**Kick-off: wheel-legged research robot**

Our mobile robotics laboratory needs a test machine for its work on balance control and changing stance. It is a wheel-legged robot that drives low on four wheels, then rises by itself and balances on two. We build our own equipment and expect to make one a year. This is a premium research tool: performance and easy repair come before price, but use standard bought parts where they serve.

What it must do:

- Carry 10 kg of instruments on its deck in every stance.
- Weigh 80 kg ready to run, including four of our 1.25 kg barbell plates (26 mm bore, 154 mm across) as movable ballast.
- Reach 3 m/s on a level floor, and take a 10% ramp at 2 m/s, up and down, with the load aboard.
- Keep its body level with one main wheel 140 mm higher than the other.
- Never touch a flat floor with its underside while balancing, at any lean, even at its lowest ride height.
- Steer at least 20° each way when on four wheels.
- Pass our 1.4 m double door at any steering angle.

Supply and safety:

- The motors run on 48 V. Their battery must be changed without tools while the computer keeps running. Computer and controls need 2.5 h on a charge.
- A stop button on the machine and a radio stop must both work without the computer. After a stop, legs and any other joints that carry the body must hold their position without power.
- Balancing trials take place under our overhead hoist. Its four slings end in shackles with 12 mm pins.

It works indoors and on dry paving, with some dust. Researchers will open it, rewire it and add sensors, so the electronics must be easy to reach.

**Design reasoning**

**What the stance changes ask for**

The brief allows 80 kg plus 10 kg of load. My first estimate already comes to 91 kg, so I size the drives for 101 kg laden. Two stances matter. On two wheels, each main wheel carries 101 × 9.81 / 2 = 495 N. On four, the body leans over and the second pair of wheels must be able to push it upright again.

I put the second pair on two swinging arms at the top of the body. The shoulder axis lies 748 mm above the main axle and the far edge of the arm tyre is 703 mm from the shoulder. The arm therefore meets the floor when the body has leaned 52° (240 + 748 cos θ = 703). With a reach of 500 mm the body would lean 70° first, and the push upright would start from a much worse angle.

The arms could swing between the main wheels or outside them. The space between the tyres is only about 420 mm, and legs and cables almost fill it. So the arms go outside, and the door's width pays for it.

**Legs that slide**

A wheel height difference of 140 mm needs legs that change length. A pivoted leg with a 200 mm link would have to hold up to 378 N × 0.2 m = 76 N m, and would move the wheel fore and aft under a balancing body. That 378 N is half of the 77 kg above the suspension. I choose straight legs instead. Each carriage slides on two hollow 20 mm rods, moved by a 16 × 5 ball screw. The motor then needs 378 × 0.005 / (2π × 0.9) = 0.33 N m, or 0.4 N m with the friction of the slide, against 0.5 N m rated. Travel is 165 mm. A 1.3 N m brake on the screw holds 2π × 1.3 / 0.005 = 1,630 N without current.

A coil spring sits between the ball nut's yoke and the carriage, with 60 mm of travel. At 11.7 N/mm and 11 mm of preload it gives 830 N at full bump, 2.2 times the laden load. A damper stands beside it.

The tyre's middle is 146 mm outboard of the rods, so the wheel load twists the carriage with 72 N m. Two yokes 178 mm apart turn this into about 200 N on each of four plain bushes. If one section of one rod took its whole 36 N m share, it would see 67 MPa. The price is friction: at a coefficient of 0.1, the suspension ignores load changes under about 80 N. One rod's bushes fit with 0.06 mm of play and the other's with 0.2 mm, so that small errors of spacing don't jam the slide.

**Driving the main wheels from the carriage**

A chain from the body would have to follow a sliding leg. I put motor, gear and bearings on the carriage, with gear and bearings inside the 10-inch rim. The motor gives 1.7 N m, and a 24:1 planetary set makes about 36 N m of it, 100 N m at peak. The 10% ramp takes 99 N × 0.24 m / 2 = 12 N m a wheel. At peak the two wheels push with 830 N, 0.84 of the laden weight, which is about what the tyres can grip on a dry floor. At 145 rpm a 480 mm tyre runs at 3.6 m/s.

The axle turns on two 6205 bearings and is driven through a square, which keeps wheel load off the gears. The inner bearing lies only 3.5 mm from the tyre's middle plane, just outboard of it, and takes about 1.2 times the wheel load.

**Shoulders and steering**

A shoulder needs high torque, little play and a hold without power. I use the wheel's motor and housing again, with a 120:1 strain-wave gear, a crossed-roller bearing and a 2 N m brake, which holds 240 N m at the arm. The gear is rated for 87 N m and peaks at 217. I estimate 95 N m in the lowest laden stance. The arm can pass through that stance on peak torque, but must rest there on its brake. A larger gear would cure this and add mass I don't have.

At 217 N m, the eight M8 screws on the arm's 52 mm circle share 217 / 0.026 / 8 = 1.0 kN each.

Each arm ends in a fork with a kingpin on two 6004 bearings, turned by a bought 1,000 N linear actuator. Its lever is 59 mm at full inward lock but only 41 mm at full outward lock. With the wheel's axle 203 mm from the kingpin, 41 N m resists about 200 N of side force. Steering at standstill on rough paving has to be tested. The arm wheels are geared hub motors with spring-applied calipers.

**Frame and processes for one machine a year**

A welded tube frame would be cheaper, but it warps, and the four guide rods must stand parallel. I bolt and dowel milled 6061 plates: a 680 × 236 mm deck, four uprights and a 12 mm base plate with seats for the rods. No tooling pays at this volume. Solid, the 16 mm deck alone would weigh 6.9 kg, so it is pocketed from below to a 2.5 mm skin, and the bay plates and end walls are treated likewise.

Arms, knuckles and wheel carriers are milled from 7075. The arm's walls are 4.5 mm, and both fork bearings are bored in one pass so that they line up. Housings are turned, with their main seats cut in one chucking. The central shelves and the box cover are cut and folded 5052. The hood's free curves and the ball screws' guards are printed in PA12, since neither carries the machine's weight; the guards only take the nut's blow at the top of its travel.

**Power, stop and leads**

Motors and computer have separate batteries, 48 V 15 Ah and 24 V 7 Ah. The large one slides out by its handle behind a door on four thumb screws. Running down the ramp returns 99 N × 2 m/s = 200 W, which a 300 W shunt regulator can burn off.

The stop button and radio receiver act in series on a relay. Either one drops the contactor, disables the amplifiers and closes eight brakes: legs, shoulders, steering and arm wheels. The main wheels have none, since a locked wheel would throw a balancing robot over. A stop while balancing therefore ends in the hoist's slings.

Amplifiers and interface boards sit in open side bays, within reach. Power to each carriage runs through a cable carrier, and leads to the arms hang in loops with slack for the whole swing.

**Building and servicing it**

Motors and gears are built first, then the legs, with each spring drawn down by the nut on its damper. The rods are screwed to the base plate and the legs lowered onto them. Then come uprights, spine plates, shelves and screw drives. Bays and shoulders follow, then the deck. Wheels, arms and cables come last. An arm comes off with eight screws and its leads.

**Check against the brief**

- 10 kg payload: drives sized for it; the lowest stance exceeds the shoulder's continuous rating and is to be tested. The shoulder brakes must stay closed while it drives there; the still gear then bears 95 of its 217 N m peak. The deck has no holes for the instruments yet, though it stands almost on edge when the robot drives low; their fixings have to be drawn.
- 80 kg: missed. The parts add up to about 91 kg. Leaving out even the heaviest, the 5.2 kg motor battery, wouldn't cure it: can the laboratory accept 91 kg?
- 3 m/s: met on two wheels, 3.6 m/s; just missed on four, where the arm wheels' 180 rpm give 2.9 m/s. The hub motors must be wound for 200 rpm, 3.2 m/s, and lose some torque; whether they hold 3 m/s on a low battery is to be tested. Ramp: met, 12 of 36 N m.
- 140 mm wheel difference: met, 165 mm.
- Rising by itself: not shown. The arms push only up to a lean of 52°, or 40° with the legs drawn in. Whether the main wheels' 830 N peak and their grip then bring the body upright must be worked out.
- Underside clear at any lean: the cover's lower lip is the worst point, 117 mm forward of the axle and 201 mm below it, so 233 mm away inside a 240 mm tyre radius. That leaves 7 mm before the tyre squashes; to be tested laden. First I need the squash at full bump, and a shorter lip if it reaches 7 mm.
- Steering: met in the low driving stance, 25° each way about a nearly upright kingpin; missed in the raised four-wheel stances, where the kingpin leans over and the wheels turn less. The controls must limit four-wheel driving to kingpins within 20° of upright, where with the wheels' 4° camber tan 25° × cos 20° − tan 4° × sin 20° / cos 25° = 0.41 still gives 22°; higher stances serve only for rising. Force to be tested. A hanging arm must not steer inward, or its tyre meets the main wheel. Only software prevents that. Switches on each shoulder and kingpin must stop that arm's drives before the tyres touch, without the computer, and leave them the way back; their angles have to be worked out with the main wheel at its highest.
- Door: met, about 1.22 m with both wheels at full outward lock.
- 48 V: met. Battery change without tools, computer running: met.
- Controls: met on nominal capacity, 24 V × 7 Ah / 56 W = 3 h.
- Stops without the computer, joints held: met by the circuit and by the brake figures above; to be proved on the hoist.
- Slings: the 12 mm pins fit the four 14 mm eyes. Strength is open: the jerk of a fall on each 6 mm lifting plate and its two M6 screws is still to be calculated. Ballast: met, two posts with two plates each.
- Dry use with dust: to be tested. Wheel drives and shoulders have lip seals, but the kingpins' 6004 bearings are unshielded and the ball screws partly bare, so the kingpins must get sealed 6004-2RS bearings of the same size, and the screws will need cleaning. The open bays rule out rain.
- Access: met for the amplifiers and interface boards in the open bays; the stop board and fuse block stand in the centre, behind the hood and cover, and are slower to reach. The cover needs thumb screws clear of the cable carriers, and the carriers fixings of their own. Exposed boards are also easier to damage by static when handled; the plugs' protection is untested.
- Price: not costed.

The model below shows none of these changes yet. Its release waits for the arms' switches, the controls' rules for four-wheel driving, the hub motors, the fixings of cover, cable carriers and instruments, the kingpins' sealed bearings, the sums still open above, and the laboratory's answer on weight.

design.py (build123d, millimetres) builds the pieces and their assembly, and ends with product, the parts list, where each made piece names the folder of its shop programs. Its other words: bodies: what moves as one, the first standing still; joins: how the copies of a body hold; joints: a tree, each at 0 in the pose drawn; stops: copies that meet at the end of a range; loops: pins that close a linkage; couples: gears, screws, belts and cables; rolls: how it runs on the floor; springs: their two ends; cables: drawn only; order: each copy with the way it comes from, and how far; show: about six seconds of the product at work; along: threaded on before the wire is fixed; slings: cloth or cord fast to two bodies; yearly: how many are made in a year; spec: the ratings, loads, sizes and flows of such a product; drives: what moves each axis; tools: tool points with their payload; balances: it walks, flies, swims or balances. Part 1 of 5:

FILE: design.py
"""Balancing robot with two main wheels on sliding legs and two steered wheels on swinging arms."""

import functools
import math
from dataclasses import dataclass, replace

from build123d import *


# ---------------------------------------------------------------- pose
RAKE = 12  # the kingpin leans this much from square to the arm
ARM_SWING = {1: 36, -1: 41}  # forward from hanging; 1 is the right side, -1 the left
STEER = {1: 19, -1: 2}  # inward
SWING_MIN, SWING_MAX, STEER_MAX = -10, 200, 25  # a hanging arm is not steered inward

# ---------------------------------------------------------------- fits
SLIP = 0.04  # off a spigot's or pin's diameter
TIGHT = 0.01  # on a bearing journal, k6
PRESS = 0.02  # off a bearing seat, N7, a dowel's hole, or a keyway, P9
NIP = 0.1  # a bearing stands this much proud of its seat, so that its retainer clamps it
BEAD = 0.98  # a tyre's bead is stretched onto its rim
LEAD = 0.5  # lead-in chamfer
CLEARANCE = {3: 3.4, 4: 4.5, 5: 5.5, 6: 6.6, 8: 9, 10: 11, 12: 13.5}
COUNTERBORE = {4: 8, 5: 10, 6: 11, 8: 15}
PITCH = {3: 0.5, 4: 0.7, 5: 0.8, 6: 1, 8: 1.25, 10: 1.5, 12: 1.75}
CAP_HEAD = {3: (5.5, 2.5), 4: (7, 3), 5: (8.5, 4), 6: (10, 5), 8: (13, 6), 10: (16, 8), 12: (18, 10)}  # ISO 4762: head, key
BUTTON_HEAD = {3: (5.7, 2), 4: (7.6, 2.5), 5: (9.5, 3), 6: (10.5, 4)}  # ISO 7380: head, key
SUNK_KEY = {3: 2, 4: 2.5, 5: 3, 6: 4, 8: 5}  # ISO 10642
SUNK_HEAD = 2.24  # diameters across
THUMB_HEAD = {4: (16, 3.5)}  # DIN 653: across, high
BEARINGS = {"6002": (15, 32, 9), "6004": (20, 42, 12), "6205": (25, 52, 15), "7001": (12, 28, 8)}

# ---------------------------------------------------------------- frame: z from the deck's underside
DECK_Z = 1060
DECK_X, DECK_T = 340, 16
DECK_SKIN = 2.5  # over the pockets
FRAME_Y = 108  # outer faces of the uprights
BAY_T, BAY_RIM = 10, 4
DECK_Y = FRAME_Y + BAY_T
UPRIGHT_X0, UPRIGHT_X1 = 92, 120
UPRIGHT_DEEP, UPRIGHT_HEAD, UPRIGHT_NECK, UPRIGHT_WALL = 26, 36, -100, 3
FOOT_DOWEL, HEAD_DOWEL, DOWEL_DEEP = (106, -101), (113, -97), 8  # they set an upright over its rod's seat
LUG_X, LUG_TOP, LUG_BOTTOM, LUG_BEVEL = 158, -52, -90, 20
ROD_X, ROD_Y, ROD_D = 139, 90, 20
BASE_TOP, BASE_T, ROD_SEAT = -805, 12, 4
WALL_X = 325
BAY_BOTTOM, BAY_STRIP = -235, -51
WINDOW_X, WINDOW_BOTTOM = 277, -174
BRACE_TOP, BRACE_BOTTOM, BRACE_X = -265, -315, 128
BRACE_ROOT = 262
RIM_X, BOSS_X, BOSS_HALF = 318, 302, 10
SIDE_BOSSES = (-63, -171)
LOW_BOSSES = (254, 298)
BAR_H, BAR_DEEP = 23, 20
LIFT_T, LIFT_EYE, LIFT_EYE_D = 6, (259, 30), 14
LIFT_OUTLINE = ((194, -45, 4), (325, -45, 4), (325, -27, 8), (269, 43, 10), (249, 43, 10), (194, -4, 8))
AMP_SHELF_TOP, AMP_SHELF_T, AMP_SHELF_X = -189, 10, 190
BRIDGE_H, BRIDGE_W = 42, 36
SPINE_T = 4
SPINE_X = UPRIGHT_X0 - SPINE_T
SHEET, BEND_R = 2, 2
FLANGE_H, FLANGE_HOLE = 27, 17  # shelves
LOGIC_SHELF_Z, POWER_SHELF_Z, SHELF_Y, SHELF_NOTCH = -345, -590, 102, -60
COMPUTER_TOP, COMPUTER_BOTTOM = -76, -272
BOX_Y, BOX_TOP, BOX_KNEE = 135, -515, -783
BOX_LIP, BOX_LIP_ANGLE = 42, 25
RIVET_Z, RIVET_PITCH, RIVET_HOLE = -529, 47, 4.2
HOOD_T = 2
HOOD_ROWS = ((-514, 0, 0), (-490, 3, 0), (-455, 13, 2), (-410, 25, 7), (-360, 34, 12), (-300, 40, 16))  # z, bulge, wings forward
HOOD_EDGE = ((91, -514), (87, -458), (110, -434), (129, -400), (133, -368), (118, -336), (75, -318), (0, -310))
LOGIC_BATTERY, LOGIC_BATTERY_Y, STRAP_H = (130, 70, 66), 40, 63  # 24 V 7 Ah
BATTERY, BATTERY_RECESS, BATTERY_PLAY = (160, 194, 205), 7, 0.5  # 48 V 15 Ah
PAD, PAD_SQUEEZE, PAD_Z = (40, 20, 20), 5, (-640, -770)  # soft EPDM sponge, 40 kPa at a quarter: both pads give 65 N
BATTERY_FRONT = SHEET - BOX_Y + PAD[2] - PAD_SQUEEZE
BATTERY_BACK, BATTERY_TOP = BATTERY_FRONT + BATTERY[1], BASE_TOP - BATTERY_RECESS + BATTERY[2]
BATTERY_PLUG, BATTERY_LEADS = (42, -655), (42, 82)  # on its back; where its leads pass the shelf
GUIDE_X, GUIDE_W, GUIDE_Y, GUIDE_RAMP = 78, 12, (-55, 70, 100), 9
GUIDE_H = POWER_SHELF_Z - SHEET - BATTERY_TOP - BATTERY_PLAY
DOOR_X, DOOR_FLANGE, DOOR_SCREW_Z = 98, (80, 36), 19  # the flange is the power shelf's
SHUNT = (40, 140, 60)
GROMMETS = {14: 10, 16: 13, 25: 21}  # hole: bore
DECK_LEADS, LEG_LEADS, ARM_LEADS = (-58, 56), (107, -45), (94, -32)  # where they pass the deck and the end walls
BOARD_T = 1.6
BAY_BOARD, BAY_BOARD_AT = (120, 60), (249, -80, -115)
BAY_BOARD_HOLES = ((-52, -23, 3.2), (-52, 23, 3.2), (53, 0, 4.3))
BAY_PLUGS = {"supply": (-34, 22), "encoder": (-6, 22), "sensor": (22, 22), "potentiometer": (40, 22), "bus": (-34, -22), "amplifier": (-6, -22), "brake": (22, -22), "second brake": (38, -22)}
LEG_BOARD, LEG_BOARD_AT = (46, 76), (84, 250)
LEG_PLUGS = {"bay": (0, 22), "sensor": (0, -12), "encoder": (0, -24)}
STOP_BOARD, STOP_BOARD_AT, STANDOFF_H = (72, 56), (47, -28), 10
STOP_PLUGS = {"supply": (-14, 22), "buttons": (12, 22), "contactor": (-12, -22), "precharge": (12, -22), "converter": (-29, 0)}
STANDOFF_D, CLINCH_D, PLUG_H = 4.2, 5.4, 8  # self-clinching standoffs M3 and nuts M4
BOARD_INSET = 4.5

# ---------------------------------------------------------------- on the deck
WEIGHT_X, WEIGHT_D, WEIGHT_T, WEIGHT_BORE, WEIGHT_LIFT = 251, 154, 18, 26, 25  # 1.25 kg barbell plates
STUD_D, STUD_LENGTH = 12, 190
GUARD_D, GUARD_BORE, GUARD_H, GUARD_Z = 56, 11, 100, 114
CASE_X, CASE_FRONT, CASE_BACK, CASE_H, CASE_T, CASE_FOOT = 82, -100, 30, 48, 1.5, 14
LID, LID_T, LID_Y, LID_BOSS = (160, 120, 35), 2, (CASE_FRONT + CASE_BACK) / 2, (69, 49)
AERIAL_X, TETHER_X, SOCKET_Z = (-9, 58), 36, 38
PANEL_X, PANEL_Y0, PANEL_Y1, PANEL_T, PANEL_POST = 150, 35, 118, 5, 64
PANEL_POST_AT = (135, 80)
BUTTON_D = 16
BUTTONS = {"Stop button": [(0, 80)], "Blue button": [(-39, 80), (39, 80)], "Yellow button": [(-100, 62), (100, 62)], "Isolator": [(-96, 98)]}
STOP_BAR_X, STOP_FINGER, STOP_BAR_W, STOP_BAR_T = (275, 398), (372, 386), 24, 14

# ---------------------------------------------------------------- legs: x from the rods' line, z from the axle
TYRE_D, TYRE_W, TREAD, TYRE_X = 480, 150, 7, 285
AXLE_Z = TYRE_D / 2
RIM_D, RIM_W, RIM_LIP = 254, 126, 13  # 10 x 5 inch
LEG_UP, LEG_DOWN, SPRING_UP = 140, 25, 60  # travels; with both used up the battery box is 35 off the floor and inside the tyres' circle at any lean
YOKE_H, YOKE_WEB, YOKE_BOSS, YOKE_CUP = 64, 30, 34, 54
YOKE_GAP = ROD_Y - YOKE_BOSS / 2 - 1
YOKE_Z = (50, 228)
NUT_YOKE_Z = 364
BUSH_D, BUSH_FLANGE, BUSH_FLANGE_T = 25, 31, 2
BUSH_PLAY = {"Bush": 0.06, "Floating bush": 0.2}  # one rod guides a yoke, the other only keeps it from turning
BUMPER_T, TOP_BUMPER = 10, 85
DAMPER_Y = 50
SPRING_D, SPRING_WIRE, SPRING_COILS, SPRING_FLOOR = 46, 5.5, 12, 16
SPRING_FITTED = NUT_YOKE_Z + YOKE_H - YOKE_Z[1] - 2 * SPRING_FLOOR
SPRING_PRELOAD = 11  # 11.7 N/mm: 130 N on the rebound buffer, 17 mm of sag under 330 N, 830 N at full bump
SPRING_FREE = SPRING_FITTED + SPRING_PRELOAD
PLATE_X0, PLATE_X1, PLATE_GROOVE, PLATE_Y, PLATE_RAIL = 25, 39, 2, 70, 18
CARD_T, CARD_Y, CARD_Z = 4, (54, 110, 134), (152, 194, 294)
SCREW_D, SCREW_LEAD, NUT_D, NUT_L, NUT_FLANGE = 16, 5, 28, 42, 10  # ball screw 16 x 5
NUT_TOP = AXLE_Z + NUT_YOKE_Z + YOKE_H + NUT_FLANGE - DECK_Z
BUFFER_D, BUFFER_Z = 26, (NUT_TOP - NUT_L - LEG_DOWN - BUMPER_T, NUT_TOP + LEG_UP)  # the nut runs between two buffers on its screw
SCREW_LOW = BUFFER_Z[0]
LEG_BRAKE_D, LEG_BRAKE_L, LEG_HUB_L = 56, 18, 14
SHROUD_BORE, SHROUD_FLANGE, SHROUD_PAD, SHROUD_TIE_Z = 20, 4, 15, -92  # the screw's guard
BUNDLE_D, BUNDLE_SADDLE, BUNDLE_Y, BUNDLE_TIES = 32, 5, -94, (-208, -400)  # each bay's conduit and leads, tied to the spine plate
LEG_MOTOR_D, LEG_MOTOR_H, LEG_MOTOR_FLANGE, LEG_STATOR_D = 64, 38, 84, 50
CHAIN_H, CHAIN_W, CHAIN_PITCH, CHAIN_Y = 20, 22, 20, 122
CHAIN_BOTTOM, CHAIN_FIXED, CHAIN_MOVING = -18, 207, 142  # its ends' pivots
CHAIN_LUG, CHAIN_HOLES, CHAIN_PIN = 2.5, (26, 40), 7

# ---------------------------------------------------------------- motors and gears: z along the axis from the motor's back
MOTOR_D, MOTOR_L, MOTOR_WALL, MOTOR_FACE = 104, 54, 41, 52
MOTOR_WAIST, MOTOR_FLANGE, MOTOR_LEAD_Z = 89, 5, 10
STATOR_D, STATOR_BORE, STACK = 85, 52, (14, 34)
ROTOR_BORE, ROTOR_Z = 30, (12, 36)
CAP_T, CAP_BOSS, CAP_BACK, CAP_SPIGOT = 6, 70, -9, 5
WAVE_H = 2  # the wave washer behind the floating bearing, as fitted
TIE_CIRCLE, GEAR_CIRCLE = 95, 75
PINION_D, PINION_SHANK, PINION_Z, PINION_PIN = 12, 8, (34, 63), (3, 18, 38)  # the pin: across, long, where
INPUT_D, INPUT_Z, TAIL_D = 12, (62, 76), 10
BRAKE_D, BRAKE_L, ENCODER_D, ENCODER_L = 68, 22, 36, 8
WHEEL_MOTOR_X = ROD_X + PLATE_X1 + CAP_T
RING_TEETH, SUN_TEETH, PLANETS, RING_END = 60, (PINION_D, 20), (3, 4), 88  # module 1: 6:1, then 4:1
WHEEL_RATIO = math.prod(1 + RING_TEETH // sun for sun in SUN_TEETH)
AXLE_D, AXLE_BEARINGS, AXLE_SPACER = 25, (97, 119), 7
AXLE_LIP, SUPPORT_T = AXLE_BEARINGS[1] + BEARINGS["6205"][2], 2
WHEEL_SEAL = (40, 52, 7)  # DIN 3760
GEAR_NOSE = AXLE_LIP + SUPPORT_T + WHEEL_SEAL[2]
HUB_Z, HUB_FLANGE, HUB_PILOT, HUB_CIRCLE, RIM_CIRCLE = (AXLE_LIP + SUPPORT_T, 145, 155, 170), 120, 50, 100, 190
CENTRE_D, CENTRE_T = 208, 6
SHOULDER_Z, SHOULDER_MOTOR_X, SHOULDER_RATIO = -72, 253, 120
SPLINE_Z, CUP_END = (61, 73), 102  # strain-wave set, size 25
SHOULDER_D, SHOULDER_SPIGOT, SHOULDER_CIRCLE = 132, 106, 119
ROLLER_BORE, ROLLER_D, ROLLER_Z = 70, 100, (109, 122)  # crossed rollers RB 7013
SEAL_BORE, SEAL_D, SEAL_W, SEAL_RING_T = 80, 95, 8, 11
OUTPUT_END, ARM_CIRCLE, ARM_PILOT = 128, 52, 30
DISC_D, DISC_Z = 156, (135, 149)
STOP_R, STOP_T, STOP_PAD = 72.5, 14, (14, 20, 5)  # a pad bears 5 MPa at the rated torque

# ---------------------------------------------------------------- arms: x from the kingpin's plane, y along the kingpin
KINGPIN_X, ARM_IN, ARM_OUT, ARM_HEAD = 411, -9, 27, 68
ARM_L, FORK_Y, FORK_W, FORK_LUG, FORK_ROOT = 339, 21, 106, 18.5, 41
FORK_LIP = FORK_LUG - BEARINGS["6004"][2]
CLIP_GROOVE, CLIP_WIDTH, CLIP_T = 44.5, 1.85, 1.75  # circlip DIN 472, 42 x 1.75; it asks for 3.8 of edge
ARM_WALL, ARM_FLOOR, ARM_HUB_D, ARM_HUB_T = 4.5, 3, 70, 12
ARM_POCKETS = ((-74, -142), (-147, -215), (-220, -290))
KINGPIN_D, BARREL_D, KNUCKLE_Y = 20, 36, (19, 87)
HORN_X, HORN_TOP, HORN_KNEE = (74, 100), 28, -60
HORN_END = HORN_KNEE - (KNUCKLE_Y[1] - KNUCKLE_Y[0])
STRUT_Y, STRUT_TOP, STRUT_LOW = 58, (62, -8), (57, 18)
STRUT_SLOT = (38, 78)
STRUT_D, STRUT_L, STRUT_HEAD, STRUT_EYE, STRUT_PIN = 36, 245, 22, 12, 8
CAMBER, SEAT_X, SEAT_Y, SEAT_TOP = 4, 75.5, 69, -72  # the horn's seat for the wheel carrier
ARM_AXLE = 203  # from here on, x is from the wheel's plane
CARRIER_X, CARRIER_WAIST, CARRIER_PAD, CARRIER_TOE = 36, 52, 63, 72
CARRIER_W, CARRIER_TOP, CARRIER_END = 36, -75, -234
CARRIER_TIE, BAY_TIE, TIE_D = (50, -100), (270, -33), 12  # where the leads are tied
ARM_TYRE_D, ARM_TYRE_W, ARM_RIM_D, HUB_SHELL = 305, 56, 203, 22
DISC_BRAKE_D, DISC_BRAKE_X, DISC_BRAKE_T = 140, 28, 2

X, Y, Z = Vector(1, 0, 0), Vector(0, 1, 0), Vector(0, 0, 1)
SIDES = {1: "right", -1: "left"}
BOTH = (-1, 1)
LOW, HIGH = (Align.CENTER, Align.CENTER, Align.MIN), (Align.CENTER, Align.CENTER, Align.MAX)
CUT = Mode.SUBTRACT


# ================================================================ sketches and features
def at(point, way=Z, across=None):
    """A place whose z axis points along way."""
    return Location(Plane(origin=point, x_dir=across, z_dir=way))


def polar(radius, angle):
    return radius * math.cos(math.radians(angle)), radius * math.sin(math.radians(angle))


def bolt_circle(d, count, z, way=Z, start=0):
    return [at((*polar(d / 2, start + 360 * k / count), z), way) for k in range(count)]


def front(y):
    """Sketch plane (x, z) at y; it extrudes toward -y."""
    return Plane.XZ.offset(-y)


def flank(x):
    """Sketch plane (y, z) at x; it extrudes toward +x."""
    return Plane.YZ.offset(x)


def level(z):
    return Plane.XY.offset(z)


def outline(plane, *corners):
    """A polygon of corners (u, v) or (u, v, radius)."""
    points = [c[:2] for c in corners]
    turning = sum(a[0] * b[1] - a[1] * b[0] for a, b in zip(points, points[1:] + points[:1]))
    with BuildSketch(plane) as sketch:
        Polygon(*(points if turning > 0 else points[::-1]), align=None)
        for u, v, *radius in corners:
            if radius and radius[0]:
                fillet(sketch.vertices().sort_by_distance((u, v, 0))[0], radius[0])
    return sketch.sketch


def panel(plane, u0, u1, v0, v1, radius=0):
    return outline(plane, (u0, v0, radius), (u1, v0, radius), (u1, v1, radius), (u0, v1, radius))


def half_section(*corners):
    """The half section of a round piece, of corners (diameter, z) or (diameter, z, chamfer)."""
    spots, points = [Vector(c[0] / 2, c[1]) for c in corners], []
    for k, corner in enumerate(corners):
        here, neighbours = spots[k], (spots[k - 1], spots[(k + 1) % len(spots)])
        points += [here + (n - here).normalized() * corner[2] for n in neighbours] if len(corner) > 2 else [here]
    return outline(Plane.XZ, *((p.X, p.Y) for p in points))


def folded(plane, thickness, radius, *points):
    """The section of a bent sheet whose one face runs through the points; the metal lies to their left."""
    spots = [Vector(*p) for p in points]
    ways = [(b - a).normalized() for a, b in zip(spots, spots[1:])]
    near, far = [], []
    for spot, before, after in zip(spots, ways[:1] + ways, ways + ways[-1:]):
        turn = before.cross(after).Z
        other = spot + Z.cross(before + after) * (thickness / (1 + before.dot(after)))
        radii = (0, 0) if abs(turn) < 1e-6 else (radius + thickness, radius) if turn > 0 else (radius, radius + thickness)
        near.append((spot.X, spot.Y, radii[0]))
        far.append((other.X, other.Y, radii[1]))
    return outline(plane, *near, *far[::-1])


def block(x0, x1, y0, y1, z0, z1, radius=0, mode=Mode.ADD):
    extrude(panel(level(z0), x0, x1, y0, y1, radius), z1 - z0, mode=mode)


def round_bar(d, z0, z1, centre=(0, 0), mode=Mode.ADD):
    with Locations((*centre, z0)):
        Cylinder(d / 2, z1 - z0, align=LOW, mode=mode)


def drill(places, d, depth):
    with Locations(*places):
        Cylinder(d / 2, depth, align=HIGH, mode=CUT)


def countersink(places, d):
    with Locations(*places):
        Cone(0, d / 2, d / 2, align=HIGH, mode=CUT)


def seat(places, d, depth):
    """A bored or reamed hole with its lead-in."""
    drill(places, d, depth)
    with Locations(*places):
        Cone(d / 2, d / 2 + LEAD, LEAD, align=HIGH, mode=CUT)


def thread(places, d, depth, through=False):
    drill(places, d, depth)
    if not through:
        drill(places, d - PITCH[d], depth + 2 * PITCH[d])


def dowel_holes(places, d, depth):
    """Blind, and reamed for a press fit."""
    drill(places, d - PRESS, depth)
    drill(places, d - 0.25, depth + 2)


def keyway(shaft, width, depth, z0, z1, side=1):
    """DIN 6885 A, in the shaft's +x or -x side."""
    with BuildSketch(flank(side * (shaft / 2 - depth))) as slot:
        with Locations((0, (z0 + z1) / 2)):
            SlotOverall(z1 - z0, width - PRESS, rotation=90)
    extrude(slot.sketch, side * (depth + 1), mode=CUT)


@dataclass
class Screws:
    """A pattern of like screws. The places are the heads' seats; grip is what lies between a seat and the thread."""

    kind: str
    d: int
    length: int
    grip: float
    places: list

    @property
    def name(self):
        return f"{self.kind} screw M{self.d}x{self.length}"

    @property
    def mouths(self):
        return [p * Pos(0, 0, -self.grip) for p in self.places]

    @property
    def depth(self):
        return math.ceil(self.length - self.grip + 2 * PITCH[self.d])

    def moved(self, *frames):
        return replace(self, places=[f * p for f in frames for p in self.places])

    def mirrored(self, plane):
        flip = lambda v: v - plane.z_dir * (2 * v.dot(plane.z_dir))
        return replace(self, places=[at(flip(p.position), flip(Plane(p).z_dir)) for p in self.places])

    def threads(self):
        return [{"male": False, "d": self.d, "pitch": PITCH[self.d], "from": xyz(m), "to": xyz(m * Pos(0, 0, -self.depth))} for m in self.mouths]


def clear(screws, sunk=0):
    """Clearance holes, with their countersinks, or counterbores that deep."""
    drill(screws.places, CLEARANCE[screws.d], screws.grip)
    if screws.kind == "Countersunk":
        countersink(screws.places, SUNK_HEAD * screws.d)
    if sunk:
        drill([p * Pos(0, 0, sunk) for p in screws.places], COUNTERBORE[screws.d], sunk)


def tap(screws, through=0):
    """Tapped holes: blind, or through a wall that thick."""
    thread(screws.mouths, screws.d, through or screws.depth, bool(through))


def xyz(place):
    return [round(v, 3) for v in (place.position if isinstance(place, Location) else Vector(place))]


HALF_TURNS = (Location(), Rot(0, 0, 180))


def fore_and_aft(screws):
    return replace(screws, places=screws.places + screws.mirrored(Plane.XZ).places)


def quarters(spot, z):
    """A place of the front right quarter in all four."""
    return [at((a * spot[0], b * spot[1], z)) for a in BOTH for b in BOTH]


# ================================================================ screw patterns
# Screws are class 10.9 or better, bright with zinc flake, and go in with thread locker.
# Frame, front right quarter or right half; the rest is the same, mirrored or turned.
UPRIGHT_MID = (UPRIGHT_X0 + UPRIGHT_X1) / 2
BAY_TO_UPRIGHT = Screws("Countersunk", 6, 20, BAY_T, [at((UPRIGHT_MID, -DECK_Y, z), -Y) for z in (-13, -39, -277, -304)])
BAY_TO_BRIDGE = Screws("Countersunk", 5, 20, BAY_T, [at((131, -DECK_Y, -29), -Y)])
BAY_TO_SHELF = Screws("Countersunk", 5, 20, BAY_T, [at((288, -DECK_Y, AMP_SHELF_TOP - AMP_SHELF_T / 2), -Y)])
SPACER_AT = (BAY_BOARD_AT[0] + BAY_BOARD_HOLES[2][0], BAY_BOARD_AT[2])
BAY_TO_SPACER = Screws("Countersunk", 4, 20, BAY_T, [at((SPACER_AT[0], -DECK_Y, SPACER_AT[1]), -Y)])
LIFT_SCREWS = Screws("Button", 6, 16, LIFT_T, [at((x, -DECK_Y - LIFT_T, z), -Y) for x, z in ((208, -14), (312, -34))])
WALL_TO_BAY = Screws("Cap", 5, 20, DECK_X - WALL_X - 5.5, [at((DECK_X - 5.5, -FRAME_Y - (BAY_T + BAY_RIM) / 2, z), X) for z in SIDE_BOSSES])
WALL_TO_SHELF = Screws("Countersunk", 5, 25, DECK_X - WALL_X, [at((DECK_X, -60, AMP_SHELF_TOP - AMP_SHELF_T / 2), X)])
DECK_TO_BAY = Screws("Cap", 5, 25, DECK_T, [at((x, -FRAME_Y - BAY_T / 2, DECK_T)) for x in (222, 297)])
DECK_TO_UPRIGHT = Screws("Countersunk", 6, 30, DECK_T, [at((UPRIGHT_MID, -81, DECK_T))])
DECK_TO_WALL = Screws("Countersunk", 6, 30, DECK_T, [at(((WALL_X + DECK_X) / 2, -72, DECK_T))])
DECK_TO_BAR = Screws("Countersunk", 6, 30, DECK_T, [at((60, -FRAME_Y + BAR_DEEP / 2, DECK_T))])
DECK_TO_BRIDGE = Screws("Countersunk", 6, 30, DECK_T, [at((ROD_X, -54, DECK_T))])
BASE_TO_UPRIGHT = Screws("Cap", 8, 25, BASE_T, [at((UPRIGHT_MID, -ROD_Y, BASE_TOP - BASE_T), -Z)])
BASE_TO_ROD = Screws("Cap", 8, 20, BASE_T - ROD_SEAT, [at((ROD_X, -ROD_Y, BASE_TOP - BASE_T), -Z)])
BRACKET_Z, BRACKET_SCREW_Z, PLAIN_Z = (-110, -230), (-136, -184, -232), (-450, -765)
SHELF_SCREW_Z = (LOGIC_SHELF_Z + FLANGE_HOLE, POWER_SHELF_Z + FLANGE_HOLE)


def spine_screws(heights, ys, sheet):
    return Screws("Cap", 5, 16, SPINE_T + sheet, [at((SPINE_X - sheet, y, z), -X) for z in heights for y in ys])


SPINE_SCREWS = spine_screws(BRACKET_SCREW_Z + PLAIN_Z + SHELF_SCREW_Z, [-ROD_Y], 0)
COVER_X = UPRIGHT_X0 + SHEET
COVER_SCREWS = Screws("Button", 4, 6, SHEET, [at((COVER_X, -CHAIN_Y, z), X) for z in (-535, -765)])
CHAIN_SCREWS = Screws("Cap", 4, 10, SHEET + CHAIN_LUG, [at((COVER_X + CHAIN_LUG, -CHAIN_Y, AXLE_Z + CHAIN_FIXED + z - DECK_Z), X) for z in CHAIN_HOLES])
GUIDE_SCREWS = Screws("Button", 4, 10, SHEET, [at((0, y, 0)) for y in (-5, 78)])
GUIDES = [Pos(s * GUIDE_X, 0, 0) for s in BOTH]
DOOR_TO_BASE = Screws("Thumb", 4, 16, SHEET, [at((s * SPINE_X, FRAME_Y + SHEET, BASE_TOP - BASE_T / 2), Y) for s in BOTH])
DOOR_TO_SHELF = Screws("Thumb", 4, 16, 2 * SHEET, [at((s * 68, FRAME_Y + SHEET, POWER_SHELF_Z + DOOR_SCREW_Z), Y) for s in BOTH])
CHARGE_SOCKET = at((0, FRAME_Y, DOOR_SCREW_Z), Y)
POST_AT, POST_W = (BAY_BOARD_AT[0] + BAY_BOARD_HOLES[0][0], BAY_BOARD_AT[1] + 5), 10
POST_SCREW = Screws("Cap", 5, 20, AMP_SHELF_T, [at((*POST_AT, AMP_SHELF_TOP - AMP_SHELF_T), -Z)])
AMP_X, AMP_L, AMP_FOOT = 263, 114, 3
BIG_AMP, BIG_AMP_Y, SMALL_AMP, SMALL_AMP_Y = (58, 44), (-32, 32), (38, 27), (-43, 0, 43)
AMP_SCREWS = Screws("Cap", 4, 10, AMP_FOOT, [at((s * (AMP_L / 2 - 5), 0, AMP_FOOT)) for s in BOTH])
BIG_AMPS = [Pos(AMP_X, y, AMP_SHELF_TOP) for y in BIG_AMP_Y]
SMALL_AMPS = [Pos(AMP_X, y, AMP_SHELF_TOP - AMP_SHELF_T) * Rot(180, 0, 0) for y in SMALL_AMP_Y]
STOP_BAR_SCREWS = Screws("Countersunk", 8, 25, STOP_BAR_T, [at((x, 0, DECK_T + STOP_BAR_T)) for x in (296, 316)])
STOP_BAR_DOWELS = [at((x, 0, DECK_T + STOP_BAR_T)) for x in (282, 331)]
READ_HEAD_SCREWS = Screws("Cap", 3, 18, STOP_BAR_T, [at((STOP_BAR_X[1] - 4, s * 7, DECK_T + STOP_BAR_T)) for s in BOTH])
CASE_SCREWS = Screws("Button", 4, 10, CASE_T, [at((CASE_X + 9, y, DECK_T + CASE_T)) for y in (-62, 18)])
LID_SCREWS = Screws("Button", 4, 10, 4 + CASE_T, quarters(LID_BOSS, DECK_T + CASE_H + 4)).moved(Pos(0, LID_Y, 0))
PANEL_POST_SCREW = Screws("Cap", 6, 30, DECK_T, [at((*PANEL_POST_AT, 0), -Z)])
PANEL_SCREW = Screws("Button", 6, 16, PANEL_T, [at((*PANEL_POST_AT, DECK_T + PANEL_POST + PANEL_T))])

# Units that are screwed on from below: size, and where they stand
UNITS = {
    "Fuse block": ((130, 36, 32), (0, -36)),
    "Contactor": ((56, 56, 58), (-46, 36)),
    "Converter": ((60, 44, 20), (-46, -32)),
    "Inertial unit": ((44, 40, 24), (0, 2)),
    "Radio modem": ((46, 56, 18), (-50, -35)),
    "Stop receiver": ((46, 56, 18), (50, -35)),
}


def unit_screws(name, grip):
    return Screws("Button", 4, 8, grip, [at((s * (UNITS[name][0][0] / 2 - 7), 0, -grip), -Z) for s in BOTH])


def unit_place(name, z):
    return Pos(*UNITS[name][1], z)


POWER_UNITS, DECK_UNITS = ("Fuse block", "Contactor"), ("Inertial unit", "Radio modem", "Stop receiver")
COMPUTER_X, COMPUTER_DEEP = 62, 100
COMPUTER_SCREWS = Screws("Button", 4, 8, SHEET, [at((s * 48, FRAME_Y, z), Y) for s in BOTH for z in BRACKET_Z])
STRAP_W, STRAP_FOOT = 20, 19
STRAP_SCREWS = Screws("Button", 4, 8, 2 * SHEET, [at((0, LOGIC_BATTERY_Y + s * (LOGIC_BATTERY[1] / 2 + 14.5), SHEET)) for s in BOTH])


def board_corners(size):
    return [(a * (size[0] / 2 - BOARD_INSET), b * (size[1] / 2 - BOARD_INSET)) for a in BOTH for b in BOTH]


def board_screws(size, length):
    return Screws("Button", 3, length, BOARD_T, [at((u, v, BOARD_T)) for u, v in board_corners(size)])


# Leg drive, about the ball screw's axis
RETAINER_T = 3
LEG_BRAKE_Z = (-BRIDGE_H - RETAINER_T - LEG_BRAKE_L, -BRIDGE_H - RETAINER_T)
RETAINER_SCREWS = Screws("Cap", 4, 30, LEG_BRAKE_L + RETAINER_T, bolt_circle(48, 2, LEG_BRAKE_Z[0], -Z, 90))
SHROUD_SCREWS = Screws("Cap", 4, 10, SHROUD_FLANGE, bolt_circle(44, 2, LEG_BRAKE_Z[0] - SHROUD_FLANGE, -Z))
BUFFER_SCREW = Screws("Cap", 6, 16, 3, [at((0, 0, SCREW_LOW - 3), -Z)])
LEG_MOTOR_SCREWS = Screws("Cap", 4, 12, 4, bolt_circle(74, 4, DECK_T + 4, start=45))
NUT_SCREWS = Screws("Cap", 5, 20, NUT_FLANGE, bolt_circle(38, 4, YOKE_H + NUT_FLANGE, start=45))
YOKE_SCREWS = Screws("Cap", 8, 16, 4, [at((PLATE_X0 + PLATE_GROOVE + 4, s * DAMPER_Y, 11), X) for s in BOTH])
YOKE_DOWEL = at((PLATE_X0 + PLATE_GROOVE, -DAMPER_Y, 24), X)  # it lines the two yokes up sideways
CARD_X = PLATE_X1 + CARD_T
CARD_SCREWS = Screws("Cap", 5, 16, CARD_T, [at((CARD_X, PLATE_RAIL / 2 - PLATE_Y, z), X) for z in (163, 198)])
CHAIN_END_SCREWS = Screws("Cap", 4, 8, CHAIN_LUG, [at((CARD_X + CHAIN_LUG, -CHAIN_Y, CHAIN_MOVING + z), X) for z in CHAIN_HOLES])

# Motors and gears
WHEEL_TIES = Screws("Cap", 5, 80, MOTOR_L + 14.5, bolt_circle(TIE_CIRCLE, 6, -14.5, -Z, 30))
COVER_FLANGE = 5
SHOULDER_TIES = Screws("Cap", 5, 80, MOTOR_L + CAP_T + COVER_FLANGE, bolt_circle(TIE_CIRCLE, 6, -CAP_T - COVER_FLANGE, -Z, 30))
RING_SCREWS = Screws("Cap", 4, 45, RING_END - MOTOR_FACE, bolt_circle(GEAR_CIRCLE, 16, RING_END, start=11.25))
SPLINE_SCREWS = Screws("Cap", 4, 20, SPLINE_Z[1] - SPLINE_Z[0], bolt_circle(GEAR_CIRCLE, 16, SPLINE_Z[1], start=11.25))
MOTOR_RETAINER_SCREWS = Screws("Countersunk", 3, 10, RETAINER_T, bolt_circle(41, 3, MOTOR_WALL - RETAINER_T, -Z, 100))
INPUT_SCREW = Screws("Button", 4, 10, 1.3, [at((0, 0, INPUT_Z[1] + 1.3))])
ENCODER_SCREWS = Screws("Button", 3, 8, 3, bolt_circle(46, 2, CAP_BACK - 3, -Z, 90))
BRAKE_SCREWS = Screws("Cap", 4, 30, BRAKE_L, bolt_circle(58, 3, CAP_BACK - BRAKE_L, -Z, 60))
AXLE_RETAINER_SCREWS = Screws("Countersunk", 4, 10, RETAINER_T + 1, bolt_circle(68, 4, AXLE_BEARINGS[0] - RETAINER_T - 1, -Z))
WHEEL_BOLTS = Screws("Cap", 10, 16, CENTRE_T, bolt_circle(HUB_CIRCLE, 4, HUB_Z[2] + CENTRE_T, start=45))
RIM_SCREWS = Screws("Cap", 6, 16, CENTRE_T, bolt_circle(RIM_CIRCLE, 8, HUB_Z[2] + CENTRE_T))
WALL_Z = (WALL_X - SHOULDER_MOTOR_X, DECK_X - SHOULDER_MOTOR_X)
SHOULDER_SCREWS = Screws("Cap", 6, 25, DECK_X - WALL_X, bolt_circle(SHOULDER_CIRCLE, 8, WALL_Z[0], -Z, 22.5))
SEAL_RING_SCREWS = Screws("Cap", 5, 16, SEAL_RING_T - 5.5, bolt_circle(116, 8, ROLLER_Z[1] + SEAL_RING_T - 5.5))
CUP_CIRCLE = 30
CUP_SCREWS = Screws("Cap", 6, 20, 6, bolt_circle(CUP_CIRCLE, 8, CUP_END - 6, -Z))  # class 12.9 at 15 N m, as the gear's maker asks: they grip 270 N m
ARM_SCREWS = Screws("Cap", 8, 50, DISC_Z[1] + ARM_HUB_T - OUTPUT_END, bolt_circle(ARM_CIRCLE, 8, DISC_Z[1] + ARM_HUB_T, start=22.5))
HALF_SWING = (SWING_MAX - SWING_MIN) / 2
STOP_BLOCKS = [Rot(0, 0, HALF_SWING) * Pos(0, 0, DISC_Z[0] - STOP_T), Rot(0, 0, -HALF_SWING) * Pos(0, 0, DISC_Z[0]) * Rot(180, 0, 0)]
STOP_HOLES = {"dowel": 19.5, "screw": 31}  # degrees past the end of the swing
STOP_DOWELS = [at((*polar(STOP_R, s * (HALF_SWING + STOP_HOLES["dowel"])), DISC_Z[0]), -Z) for s in BOTH]
STOP_SCREWS = Screws("Cap", 5, 25, STOP_T, [at((*polar(STOP_R, s * (HALF_SWING + STOP_HOLES["screw"])), DISC_Z[0] - STOP_T), -Z) for s in BOTH])

# Arms
MID_SWING = (SWING_MIN + SWING_MAX) / 2 + RAKE
STRUT_BASE = 12
STRUT_SCREWS = Screws("Countersunk", 5, 25, STRUT_BASE, [at((ARM_OUT + STRUT_BASE, STRUT_Y, z), X) for z in (-27, -45)])
CARRIER_SCREWS = Screws("Cap", 6, 30, 17, [at((CARRIER_PAD + 17, y, z), X) for y, z in ((-9, -87), (9, -87), (0, -111))])
CARRIER_DOWELS = [at((CARRIER_PAD, s * 10, -101), X) for s in BOTH]
HUB_MOTOR_SCREWS = Screws("Cap", 5, 25, 16, [at((CARRIER_X + 16, a * 8.5, b * 8.5 - ARM_AXLE), X) for a in BOTH for b in BOTH])
CALIPER_SCREWS = Screws("Cap", 5, 25, 17, [at((x, 0, CARRIER_END - 17), -Z) for x in (45, 62)])
DISC_BRAKE_SCREWS = Screws("Button", 5, 8, DISC_BRAKE_T, bolt_circle(44, 6, DISC_BRAKE_X + DISC_BRAKE_T))  # cycle disc mount, six bolts

# Where the motors' axes lie in the frame, on the leg and in the arm
SHOULDER_AXIS = at((SHOULDER_MOTOR_X, 0, SHOULDER_Z), X, Z)
WHEEL_AXIS = at((WHEEL_MOTOR_X - ROD_X, 0, 0), X, Z)
ARM_AXLE_AXIS = at((0, 0, -ARM_AXLE), X, Z)


def output_axis(side):
    """The shoulder's output in the arm; its x points up at half swing."""
    return at((side * (SHOULDER_MOTOR_X - KINGPIN_X), 0, 0), X * side, (0, *polar(1, 90 + MID_SWING)))


def carrier_seat(side):
    """The wheel carrier on its knuckle; its x points outward."""
    return Pos(side * SEAT_X, SEAT_Y, 0) * Rot(0, 0, -side * CAMBER) * HALF_TURNS[side < 0] * Pos(-CARRIER_PAD, 0, 0)


def leg_board_place(end):
    return at((PLATE_X1 + STANDOFF_H, end * LEG_BOARD_AT[0], LEG_BOARD_AT[1]), X, Y)


def bay_board_place(end):
    x, y, z = BAY_BOARD_AT
    return at((x, -end * y, z), Y * end, X)


# ================================================================ frame
def mirror_image(shape):
    with BuildPart() as piece:
        add(shape)
        mirror(about=Plane.YZ, mode=Mode.REPLACE)
    return piece.part


def make_deck():
    pocket = DECK_T - DECK_SKIN
    with BuildPart() as deck:
        block(-DECK_X, DECK_X, -DECK_Y, DECK_Y, 0, DECK_T)
        block(-83, 83, -88, 88, 0, pocket, 8.5, CUT)  # pockets
        for a in BOTH:
            block(-50, 50, a * 99 - 7, a * 99 + 7, 0, pocket, 6.4, CUT)
            for b in BOTH:
                block(a * 110 - 14, a * 110 + 14, b * 51 - 17, b * 51 + 17, 0, pocket, 8.5, CUT)
                wing = ((176, 3), (234, 3), (234, 16), (323, 16), (323, 107), (150, 107), (150, 40), (176, 40))
                extrude(outline(level(0), *((a * x, b * y, 6.4) for x, y in wing)), pocket, mode=CUT)
        for screws in (DECK_TO_BAY, DECK_TO_UPRIGHT, DECK_TO_WALL, DECK_TO_BAR, DECK_TO_BRIDGE):
            clear(fore_and_aft(screws).moved(*HALF_TURNS))
        for side, turn in zip((1, -1), HALF_TURNS):
            seat([at((side * ROD_X, 0, DECK_T))], LEG_STATOR_D + 6, 3)
            drill([at((side * ROD_X, 0, DECK_T))], 24, DECK_T)
            tap(LEG_MOTOR_SCREWS.moved(Pos(side * ROD_X, 0, 0)), DECK_T)
            tap(STOP_BAR_SCREWS.moved(turn), DECK_T)
            drill([turn * p for p in STOP_BAR_DOWELS], 8 - PRESS, STOP_BAR_T + DECK_T)
            tap(CASE_SCREWS if side > 0 else CASE_SCREWS.mirrored(Plane.YZ), DECK_T)
            clear(PANEL_POST_SCREW if side > 0 else PANEL_POST_SCREW.mirrored(Plane.YZ))
            thread([at((side * WEIGHT_X, 0, DECK_T))], STUD_D, DECK_T, through=True)
            drill([at((side * LEG_LEADS[0], LEG_LEADS[1], DECK_T))], 14, DECK_T)  # leg motor leads
        drill(quarters(HEAD_DOWEL, DECK_T), 6, DECK_T)
        for name in DECK_UNITS:
            clear(unit_screws(name, DECK_SKIN).moved(unit_place(name, DECK_T)))
        drill([at((0, y, DECK_T)) for y in DECK_LEADS], 25, DECK_T)  # leads to the enclosure and the buttons
    return deck.part


UPRIGHT_DOWELS = (at((*FOOT_DOWEL, BASE_TOP), -Z), at((*HEAD_DOWEL, 0)))


@functools.cache
def make_upright_right():
    head, back = -FRAME_Y + UPRIGHT_HEAD, -FRAME_Y + UPRIGHT_DEEP
    with BuildPart() as upright:
        extrude(outline(front(head), (UPRIGHT_X0, 0), (UPRIGHT_X1, 0), (UPRIGHT_X1, LUG_TOP, 5.5), (LUG_X - LUG_BEVEL, LUG_TOP), (LUG_X, LUG_TOP - LUG_BEVEL), (LUG_X, LUG_BOTTOM), (UPRIGHT_X1, LUG_BOTTOM, 5.5), (UPRIGHT_X1, BASE_TOP), (UPRIGHT_X0, BASE_TOP)), UPRIGHT_HEAD)
        block(UPRIGHT_X0, UPRIGHT_X1, back, head, BASE_TOP, UPRIGHT_NECK, mode=CUT)
        for top, bottom in ((-104, -129), (-143, -177), (-191, -225), (-239, -269), (-335, -443), (-457, -566), (-580, -758)):
            extrude(panel(front(back), UPRIGHT_X0 + UPRIGHT_WALL, UPRIGHT_X1 - UPRIGHT_WALL, bottom, top, 5.5), UPRIGHT_DEEP - UPRIGHT_WALL, mode=CUT)
        extrude(panel(front(head), UPRIGHT_X0 + UPRIGHT_WALL, UPRIGHT_X1 - UPRIGHT_WALL, UPRIGHT_NECK + 4, -47, 5.5), UPRIGHT_HEAD - UPRIGHT_WALL, mode=CUT)
        drill([at((ROD_X, -ROD_Y, LUG_TOP))], ROD_D, LUG_TOP - LUG_BOTTOM)
        drill(UPRIGHT_DOWELS, 6 - PRESS, DOWEL_DEEP + 1)
        with Locations(*(p * Pos(0, 0, -DOWEL_DEEP - 1) for p in UPRIGHT_DOWELS)):  # the drill's point
            Cone(0, 2.9, 1.7, align=HIGH, mode=CUT)
        for screws in (BAY_TO_UPRIGHT, DECK_TO_UPRIGHT, BASE_TO_UPRIGHT, SPINE_SCREWS):
            tap(screws)
    return upright.part


def make_upright_left():
    return mirror_image(make_upright_right())


BAY_POCKETS = (  # in its back
    ((141, -5), (198, -5), (198, -46), (141, -46)),
    ((230, -5), (289, -5), (289, -20), (302, -20), (302, -46), (218, -46), (218, -20), (230, -20)),
    ((282, -74), (320, -74), (320, -106), (282, -106)),
    ((282, -124), (320, -124), (320, -161), (282, -161)),
    ((270, -204), (320, -204), (320, -230), (270, -230)),
    ((132, -269), (265, -188), (265, -227), (132, -307)),
)


@functools.cache
def make_bay_plate_right():
    r = 3.5  # the rim's inside corners
    with BuildPart() as plate:
        extrude(outline(front(-FRAME_Y), (UPRIGHT_X0, 0), (WALL_X, 0), (WALL_X, BAY_BOTTOM), (BRACE_ROOT, BAY_BOTTOM, 10), (BRACE_X, BRACE_BOTTOM, 10), (UPRIGHT_X0, BRACE_BOTTOM), (UPRIGHT_X0, BRACE_TOP), (BRACE_X, BRACE_TOP, 20), (WINDOW_X, WINDOW_BOTTOM, 36), (WINDOW_X, BAY_STRIP, 40), (UPRIGHT_X0, BAY_STRIP)), BAY_T)
        upper, lower = SIDE_BOSSES
        sill, boss = BAY_BOTTOM + 5, BAY_BOTTOM + 19
        rim = [(WALL_X, upper + BOSS_HALF), (BOSS_X, upper + BOSS_HALF, r), (BOSS_X, upper - BOSS_HALF, r), (RIM_X, upper - BOSS_HALF, r), (RIM_X, lower + BOSS_HALF, r), (BOSS_X, lower + BOSS_HALF, r), (BOSS_X, lower - BOSS_HALF, r), (RIM_X, lower - BOSS_HALF, r), (RIM_X, boss, r)]
        rim += [(LOW_BOSSES[1], boss, r), (LOW_BOSSES[1], sill, r), (LOW_BOSSES[0] + 18, sill, r), (LOW_BOSSES[0] + 18, boss, r), (LOW_BOSSES[0], boss, r), (LOW_BOSSES[0], sill, r), (BRACE_ROOT + 4, BAY_BOTTOM), (WALL_X, BAY_BOTTOM)]
        extrude(outline(front(-DECK_Y), *rim), BAY_RIM)
        for pocket in BAY_POCKETS:
            extrude(outline(front(-FRAME_Y), *((x, z, 5.5) for x, z in pocket)), BAY_T - DECK_SKIN, mode=CUT)
        for screws in (BAY_TO_UPRIGHT, BAY_TO_BRIDGE, BAY_TO_SHELF, BAY_TO_SPACER):
            clear(screws)
        tap(LIFT_SCREWS, BAY_T)
        tap(WALL_TO_BAY)
        tap(DECK_TO_BAY)
    return plate.part


def make_bay_plate_left():
    return mirror_image(make_bay_plate_right())


def make_end_wall():
    half, thick = DECK_Y + BAY_RIM, DECK_X - WALL_X
    with BuildPart() as wall:
        block(WALL_X, DECK_X, -half, half, BAY_BOTTOM, 0)
        seat([at((DECK_X, 0, SHOULDER_Z), X)], SHOULDER_SPIGOT, thick)
        for s in BOTH:  # pockets
            extrude(outline(flank(WALL_X), *((s * y, z, 8) for y, z in ((2.5, -141), (42, -141), (70, -110), (70, -52), (82, -40), (82, -17), (106, -17), (106, -72), (118, -84), (118, -150), (106, -162), (106, -186), (2.5, -186)))), thick - DECK_SKIN, mode=CUT)
            drill([at((DECK_X, s * ARM_LEADS[0], ARM_LEADS[1]), X)], 16, thick)  # the arm's leads
        extrude(panel(flank(WALL_X), -118, 118, BAY_BOTTOM + 5, -202, 8), thick - DECK_SKIN, mode=CUT)
        clear(SHOULDER_SCREWS.moved(SHOULDER_AXIS))
        clear(fore_and_aft(WALL_TO_BAY), 5.5)
        clear(fore_and_aft(WALL_TO_SHELF))
        tap(fore_and_aft(DECK_TO_WALL))
    return wall.part


def make_base_plate():
    bottom, inner = BASE_TOP - BASE_T, FRAME_Y - UPRIGHT_HEAD
    quarter = [(UPRIGHT_X0 + 2, inner, 10), (LUG_X, inner, 16), (LUG_X, FRAME_Y, 16)]
    half = [(x, -y, r) for x, y, r in quarter[::-1]] + quarter
    with BuildPart() as base:
        extrude(outline(level(bottom), *half, *((-x, -y, r) for x, y, r in half)), BASE_T)
        block(-BATTERY[0] / 2 - 1, BATTERY[0] / 2 + 1, -FRAME_Y, FRAME_Y, BASE_TOP - BATTERY_RECESS, BASE_TOP, mode=CUT)  # the battery slides in this channel, whose closed floor shields it
        seat(quarters((ROD_X, ROD_Y), BASE_TOP), ROD_D, ROD_SEAT)
        drill(quarters(FOOT_DOWEL, BASE_TOP), 6, BASE_T)
        tap(DOOR_TO_BASE)
        for screws in (BASE_TO_UPRIGHT, BASE_TO_ROD):
            clear(fore_and_aft(screws).moved(*HALF_TURNS))
    return base.part


def make_cross_bar():
    with BuildPart() as bar:
        block(-UPRIGHT_X0, UPRIGHT_X0, -FRAME_Y, -FRAME_Y + BAR_DEEP, -BAR_H, 0)
        for x0, x1 in ((-UPRIGHT_X0 + 3, -67), (-53, 53), (67, UPRIGHT_X0 - 3)):
            extrude(panel(front(-FRAME_Y + BAR_DEEP), x0, x1, 3 - BAR_H, -3, 5.5), BAR_DEEP - 3, mode=CUT)
        tap(DECK_TO_BAR, BAR_H)
        tap(DECK_TO_BAR.mirrored(Plane.YZ), BAR_H)
    return bar.part


def make_lifting_plate():
    with BuildPart() as plate:
        with BuildSketch():
            add(outline(Plane.XY, *((x - LIFT_EYE[0], z - LIFT_EYE[1], r) for x, z, r in LIFT_OUTLINE)))
            Circle(LIFT_EYE_D / 2, mode=CUT)
            with Locations(*((p.position.X - LIFT_EYE[0], p.position.Z - LIFT_EYE[1]) for p in LIFT_SCREWS.places)):
                Circle(CLEARANCE[6] / 2, mode=CUT)
        extrude(amount=LIFT_T)
    return plate.part

def make_amplifier_shelf():
    bottom = AMP_SHELF_TOP - AMP_SHELF_T
    half = [(AMP_SHELF_X, 82, 4), (205, 82, 4), (205, 66, 8.5), (280, 66, 8.5), (280, FRAME_Y, 0), (296, FRAME_Y, 0), (296, 68, 8.5), (WALL_X, 68, 0)]
    with BuildPart() as shelf:
        extrude(outline(level(bottom), *half, *((x, -y, r) for x, y, r in half[::-1])), AMP_SHELF_T)
        for y0, y1 in ((-34, -7), (7, 34)):  # air passes between the amplifiers
            block(222, 304, y0, y1, bottom, AMP_SHELF_TOP, 8.5, CUT)
        tap(AMP_SCREWS.moved(*BIG_AMPS, *SMALL_AMPS), AMP_SHELF_T)
        clear(fore_and_aft(POST_SCREW))
        tap(fore_and_aft(BAY_TO_SHELF))
        tap(fore_and_aft(WALL_TO_SHELF))
    return shelf.part


POST_HOLES = [BAY_BOARD_AT[2] + v - AMP_SHELF_TOP for _, v, _ in BAY_BOARD_HOLES[:2]]
POST_H = POST_HOLES[1] + 6


def make_board_post():
    with BuildPart() as post:
        Box(POST_W, POST_W, POST_H, align=LOW)
        thread([at((0, -POST_W / 2, z), -Y) for z in POST_HOLES], 3, POST_W, through=True)
        thread([at((0, 0, 0), -Z)], 5, POST_SCREW.depth)
    return post.part


SPACER_L = FRAME_Y + BAY_BOARD_AT[1] - BOARD_T


def make_board_spacer():
    with BuildPart() as spacer:
        revolve(half_section((4, 0), (8, 0, 0.3), (8, SPACER_L, 0.3), (4, SPACER_L)), Axis.Z)
    return spacer.part


def make_spine_plate():
    """Its ear carries the cover and the cable carrier."""
    top = -BAR_H - 1
    ear = [(-FRAME_Y, BOX_KNEE + 6, 2), (5 - BOX_Y, BOX_KNEE + 6, 2), (5 - BOX_Y, BOX_TOP - 3, 2), (-FRAME_Y, BOX_TOP - 3, 2)]
    with BuildPart() as spine:
        extrude(outline(flank(SPINE_X), (-FRAME_Y, BASE_TOP, 2), *ear, (-FRAME_Y, top, 2), (FRAME_Y, top, 2), (FRAME_Y, BASE_TOP, 2)), SPINE_T)
        for top, bottom in ((-40, -312), (-344, -557), (-589, -787)):
            extrude(panel(flank(SPINE_X), -80, 80, bottom, top, 20), SPINE_T, mode=CUT)
        clear(fore_and_aft(SPINE_SCREWS))
        for screws in (COVER_SCREWS, CHAIN_SCREWS):
            tap(screws, SPINE_T)
    return spine.part


def make_box_cover():
    back, lip = -FRAME_Y - 1, polar(BOX_LIP, BOX_LIP_ANGLE - 90)
    with BuildPart() as cover:
        extrude(folded(level(BOX_KNEE + 5), SHEET, BEND_R, (-COVER_X, back), (-COVER_X, -BOX_Y), (COVER_X, -BOX_Y), (COVER_X, back)), BOX_TOP - BOX_KNEE - 5)
        extrude(folded(flank(-SPINE_X + 1), SHEET, BEND_R, (-BOX_Y, BOX_KNEE + 5), (-BOX_Y, BOX_KNEE), (-BOX_Y + lip[0], BOX_KNEE + lip[1])), 2 * (SPINE_X - 1))
        for screws in (COVER_SCREWS, CHAIN_SCREWS):
            clear(screws)
            clear(screws.mirrored(Plane.YZ))
        drill(RIVETS, RIVET_HOLE, SHEET)
    return cover.part


def make_battery_door():
    # Four thumb screws draw it home against the battery; its notch leaves the charging socket free
    top, notch = POWER_SHELF_Z + DOOR_FLANGE[1], POWER_SHELF_Z + DOOR_SCREW_Z - 13
    half = [(DOOR_X, BASE_TOP - BASE_T, 3), (DOOR_X, top, 6), (13, top, 3), (13, notch, 10)]
    with BuildPart() as door:
        extrude(outline(front(FRAME_Y + SHEET), *half, *((-x, z, r) for x, z, r in half[::-1])), SHEET)
        for screws in (DOOR_TO_BASE, DOOR_TO_SHELF):
            clear(screws)
    return door.part


RIVETS = [at(((k - 1.5) * RIVET_PITCH, -BOX_Y, RIVET_Z), -Y) for k in range(4)]


def make_hood():
    """It bulges over the conduits, and its wings lie in front of the uprights."""
    face, tab = -BOX_Y + SHEET, SPINE_X - 1
    with BuildPart() as hood:
        for z, bulge, wing in HOOD_ROWS:
            half = [(140, wing), (112, wing * 0.5), (86, bulge * 0.12), (62, bulge * 0.55), (32, bulge * 0.92)]
            ridge = [(-x, face - y) for x, y in half] + [(0, face - bulge)] + [(x, face - y) for x, y in half[::-1]]
            with BuildSketch(level(z)):
                with BuildLine():
                    outer = Spline(*ridge, tangents=((1, 0), (1, 0)))
                    inner = Spline(*((x, y + HOOD_T) for x, y in ridge), tangents=((1, 0), (1, 0)))
                    Line(outer @ 0, inner @ 0)
                    Line(outer @ 1, inner @ 1)
                make_face()
        loft()
        with BuildSketch(front(-FRAME_Y)):
            with BuildLine():
                crest = Spline(*HOOD_EDGE[1:], *((-x, z) for x, z in HOOD_EDGE[-2:0:-1]))
                Polyline(crest @ 1, (-HOOD_EDGE[0][0], HOOD_EDGE[0][1] - 1), (HOOD_EDGE[0][0], HOOD_EDGE[0][1] - 1), crest @ 0)
            make_face()
        extrude(amount=100, mode=Mode.INTERSECT)
        block(-tab, tab, face, face + HOOD_T, RIVET_Z - 11, HOOD_ROWS[0][0])
        drill(RIVETS, RIVET_HOLE, SHEET + HOOD_T)
    return hood.part


def tray():
    """A shelf with its flanges turned up and a notch for the conduits; its top is at z = 0."""
    with BuildPart() as shelf:
        extrude(folded(front(SHELF_Y), SHEET, BEND_R, (-SPINE_X, FLANGE_H), (-SPINE_X, -SHEET), (SPINE_X, -SHEET), (SPINE_X, FLANGE_H)), 2 * SHELF_Y)
        extrude(outline(level(-SHEET), (-76, -SHELF_Y), (76, -SHELF_Y), (76, SHELF_NOTCH, 6), (-76, SHELF_NOTCH, 6)), SHEET, mode=CUT)
        clear(spine_screws([FLANGE_HOLE], (-ROD_Y, ROD_Y), SHEET).moved(*HALF_TURNS))
    return shelf.part


DOOR_NUTS = [Pos(0, 0, -POWER_SHELF_Z) * p * Rot(180, 0, 0) for p in DOOR_TO_SHELF.mouths]


def make_power_shelf():
    half, high = DOOR_FLANGE
    with BuildPart() as shelf:
        add(tray())
        extrude(folded(flank(-half), SHEET, BEND_R, (SHELF_Y - 1, -SHEET), (FRAME_Y, -SHEET), (FRAME_Y, high)), 2 * half)
        for name in POWER_UNITS:
            clear(unit_screws(name, SHEET).moved(unit_place(name, 0)))
        clear(GUIDE_SCREWS.moved(*GUIDES))
        drill([at((*BATTERY_LEADS, 0))], 25, SHEET)
        drill([CHARGE_SOCKET], BUTTON_D + 0.3, SHEET)
        drill(DOOR_NUTS, CLINCH_D, SHEET)
    return shelf.part


def make_battery_guide():
    # A slick rail under the power shelf keeps the battery down; its ramp leads it in
    (nose, knee, tail), under = GUIDE_Y, -SHEET - GUIDE_H
    with BuildPart() as guide:
        extrude(outline(flank(-GUIDE_W / 2), (nose, -SHEET), (nose, under, 2), (knee, under, 20), (tail, under + GUIDE_RAMP, 2), (tail, -SHEET)), GUIDE_W)
        tap(GUIDE_SCREWS, GUIDE_H)
    return guide.part


STANDOFFS = [Pos(STOP_BOARD_AT[0] + u, STOP_BOARD_AT[1] + v, 0) for u, v in board_corners(STOP_BOARD)]


def make_logic_shelf():
    with BuildPart() as shelf:
        add(tray())
        clear(unit_screws("Converter", SHEET).moved(unit_place("Converter", 0)))
        drill([p * Pos(0, 0, -SHEET) for p in STRAP_SCREWS.places], CLINCH_D, SHEET)
        drill(STANDOFFS, STANDOFF_D, SHEET)
    return shelf.part


def make_battery_strap():
    y0, y1, high = LOGIC_BATTERY_Y - LOGIC_BATTERY[1] / 2, LOGIC_BATTERY_Y + LOGIC_BATTERY[1] / 2, STRAP_H
    foot = STRAP_FOOT + SHEET
    with BuildPart() as strap:
        extrude(folded(flank(-STRAP_W / 2), SHEET, BEND_R, (y0 - foot, 0), (y0, 0), (y0, high), (y1, high), (y1, 0), (y1 + foot, 0)), STRAP_W)
        clear(STRAP_SCREWS)
    return strap.part


def make_computer_bracket():
    edge = ROD_Y - 10
    with BuildPart() as bracket:
        extrude(folded(level(BRACKET_Z[1] - 14), SHEET, BEND_R, (SPINE_X, edge), (SPINE_X, FRAME_Y), (-SPINE_X, FRAME_Y), (-SPINE_X, edge)), BRACKET_Z[0] - BRACKET_Z[1] + 28)
        screws = spine_screws(BRACKET_SCREW_Z, [ROD_Y], SHEET)
        clear(screws)
        clear(screws.mirrored(Plane.YZ))
        clear(COMPUTER_SCREWS)
        extrude(panel(front(FRAME_Y), -36, 36, BRACKET_Z[1] + 6, BRACKET_Z[0] - 6, 10), SHEET, mode=CUT)
    return bracket.part


def make_battery_pad():
    with BuildPart() as pad:
        block(-PAD[0] / 2, PAD[0] / 2, -PAD[1] / 2, PAD[1] / 2, 0, PAD[2], 3)
    return pad.part


def make_battery_stop():
    """Two of these on the door press the battery against the front cover's pads."""
    with BuildPart() as stop:
        block(-PAD[0] / 2, PAD[0] / 2, BATTERY_BACK, FRAME_Y, -PAD[1] / 2, PAD[1] / 2, 3)
    return stop.part


def bare_board(size, holes):
    with BuildPart() as board:
        with BuildSketch():
            Rectangle(*size)
            for u, v, d in holes:
                with Locations((u, v)):
                    Circle(d / 2, mode=CUT)
        extrude(amount=BOARD_T)
    return board.part


def make_interface_board():
    return bare_board(BAY_BOARD, BAY_BOARD_HOLES)
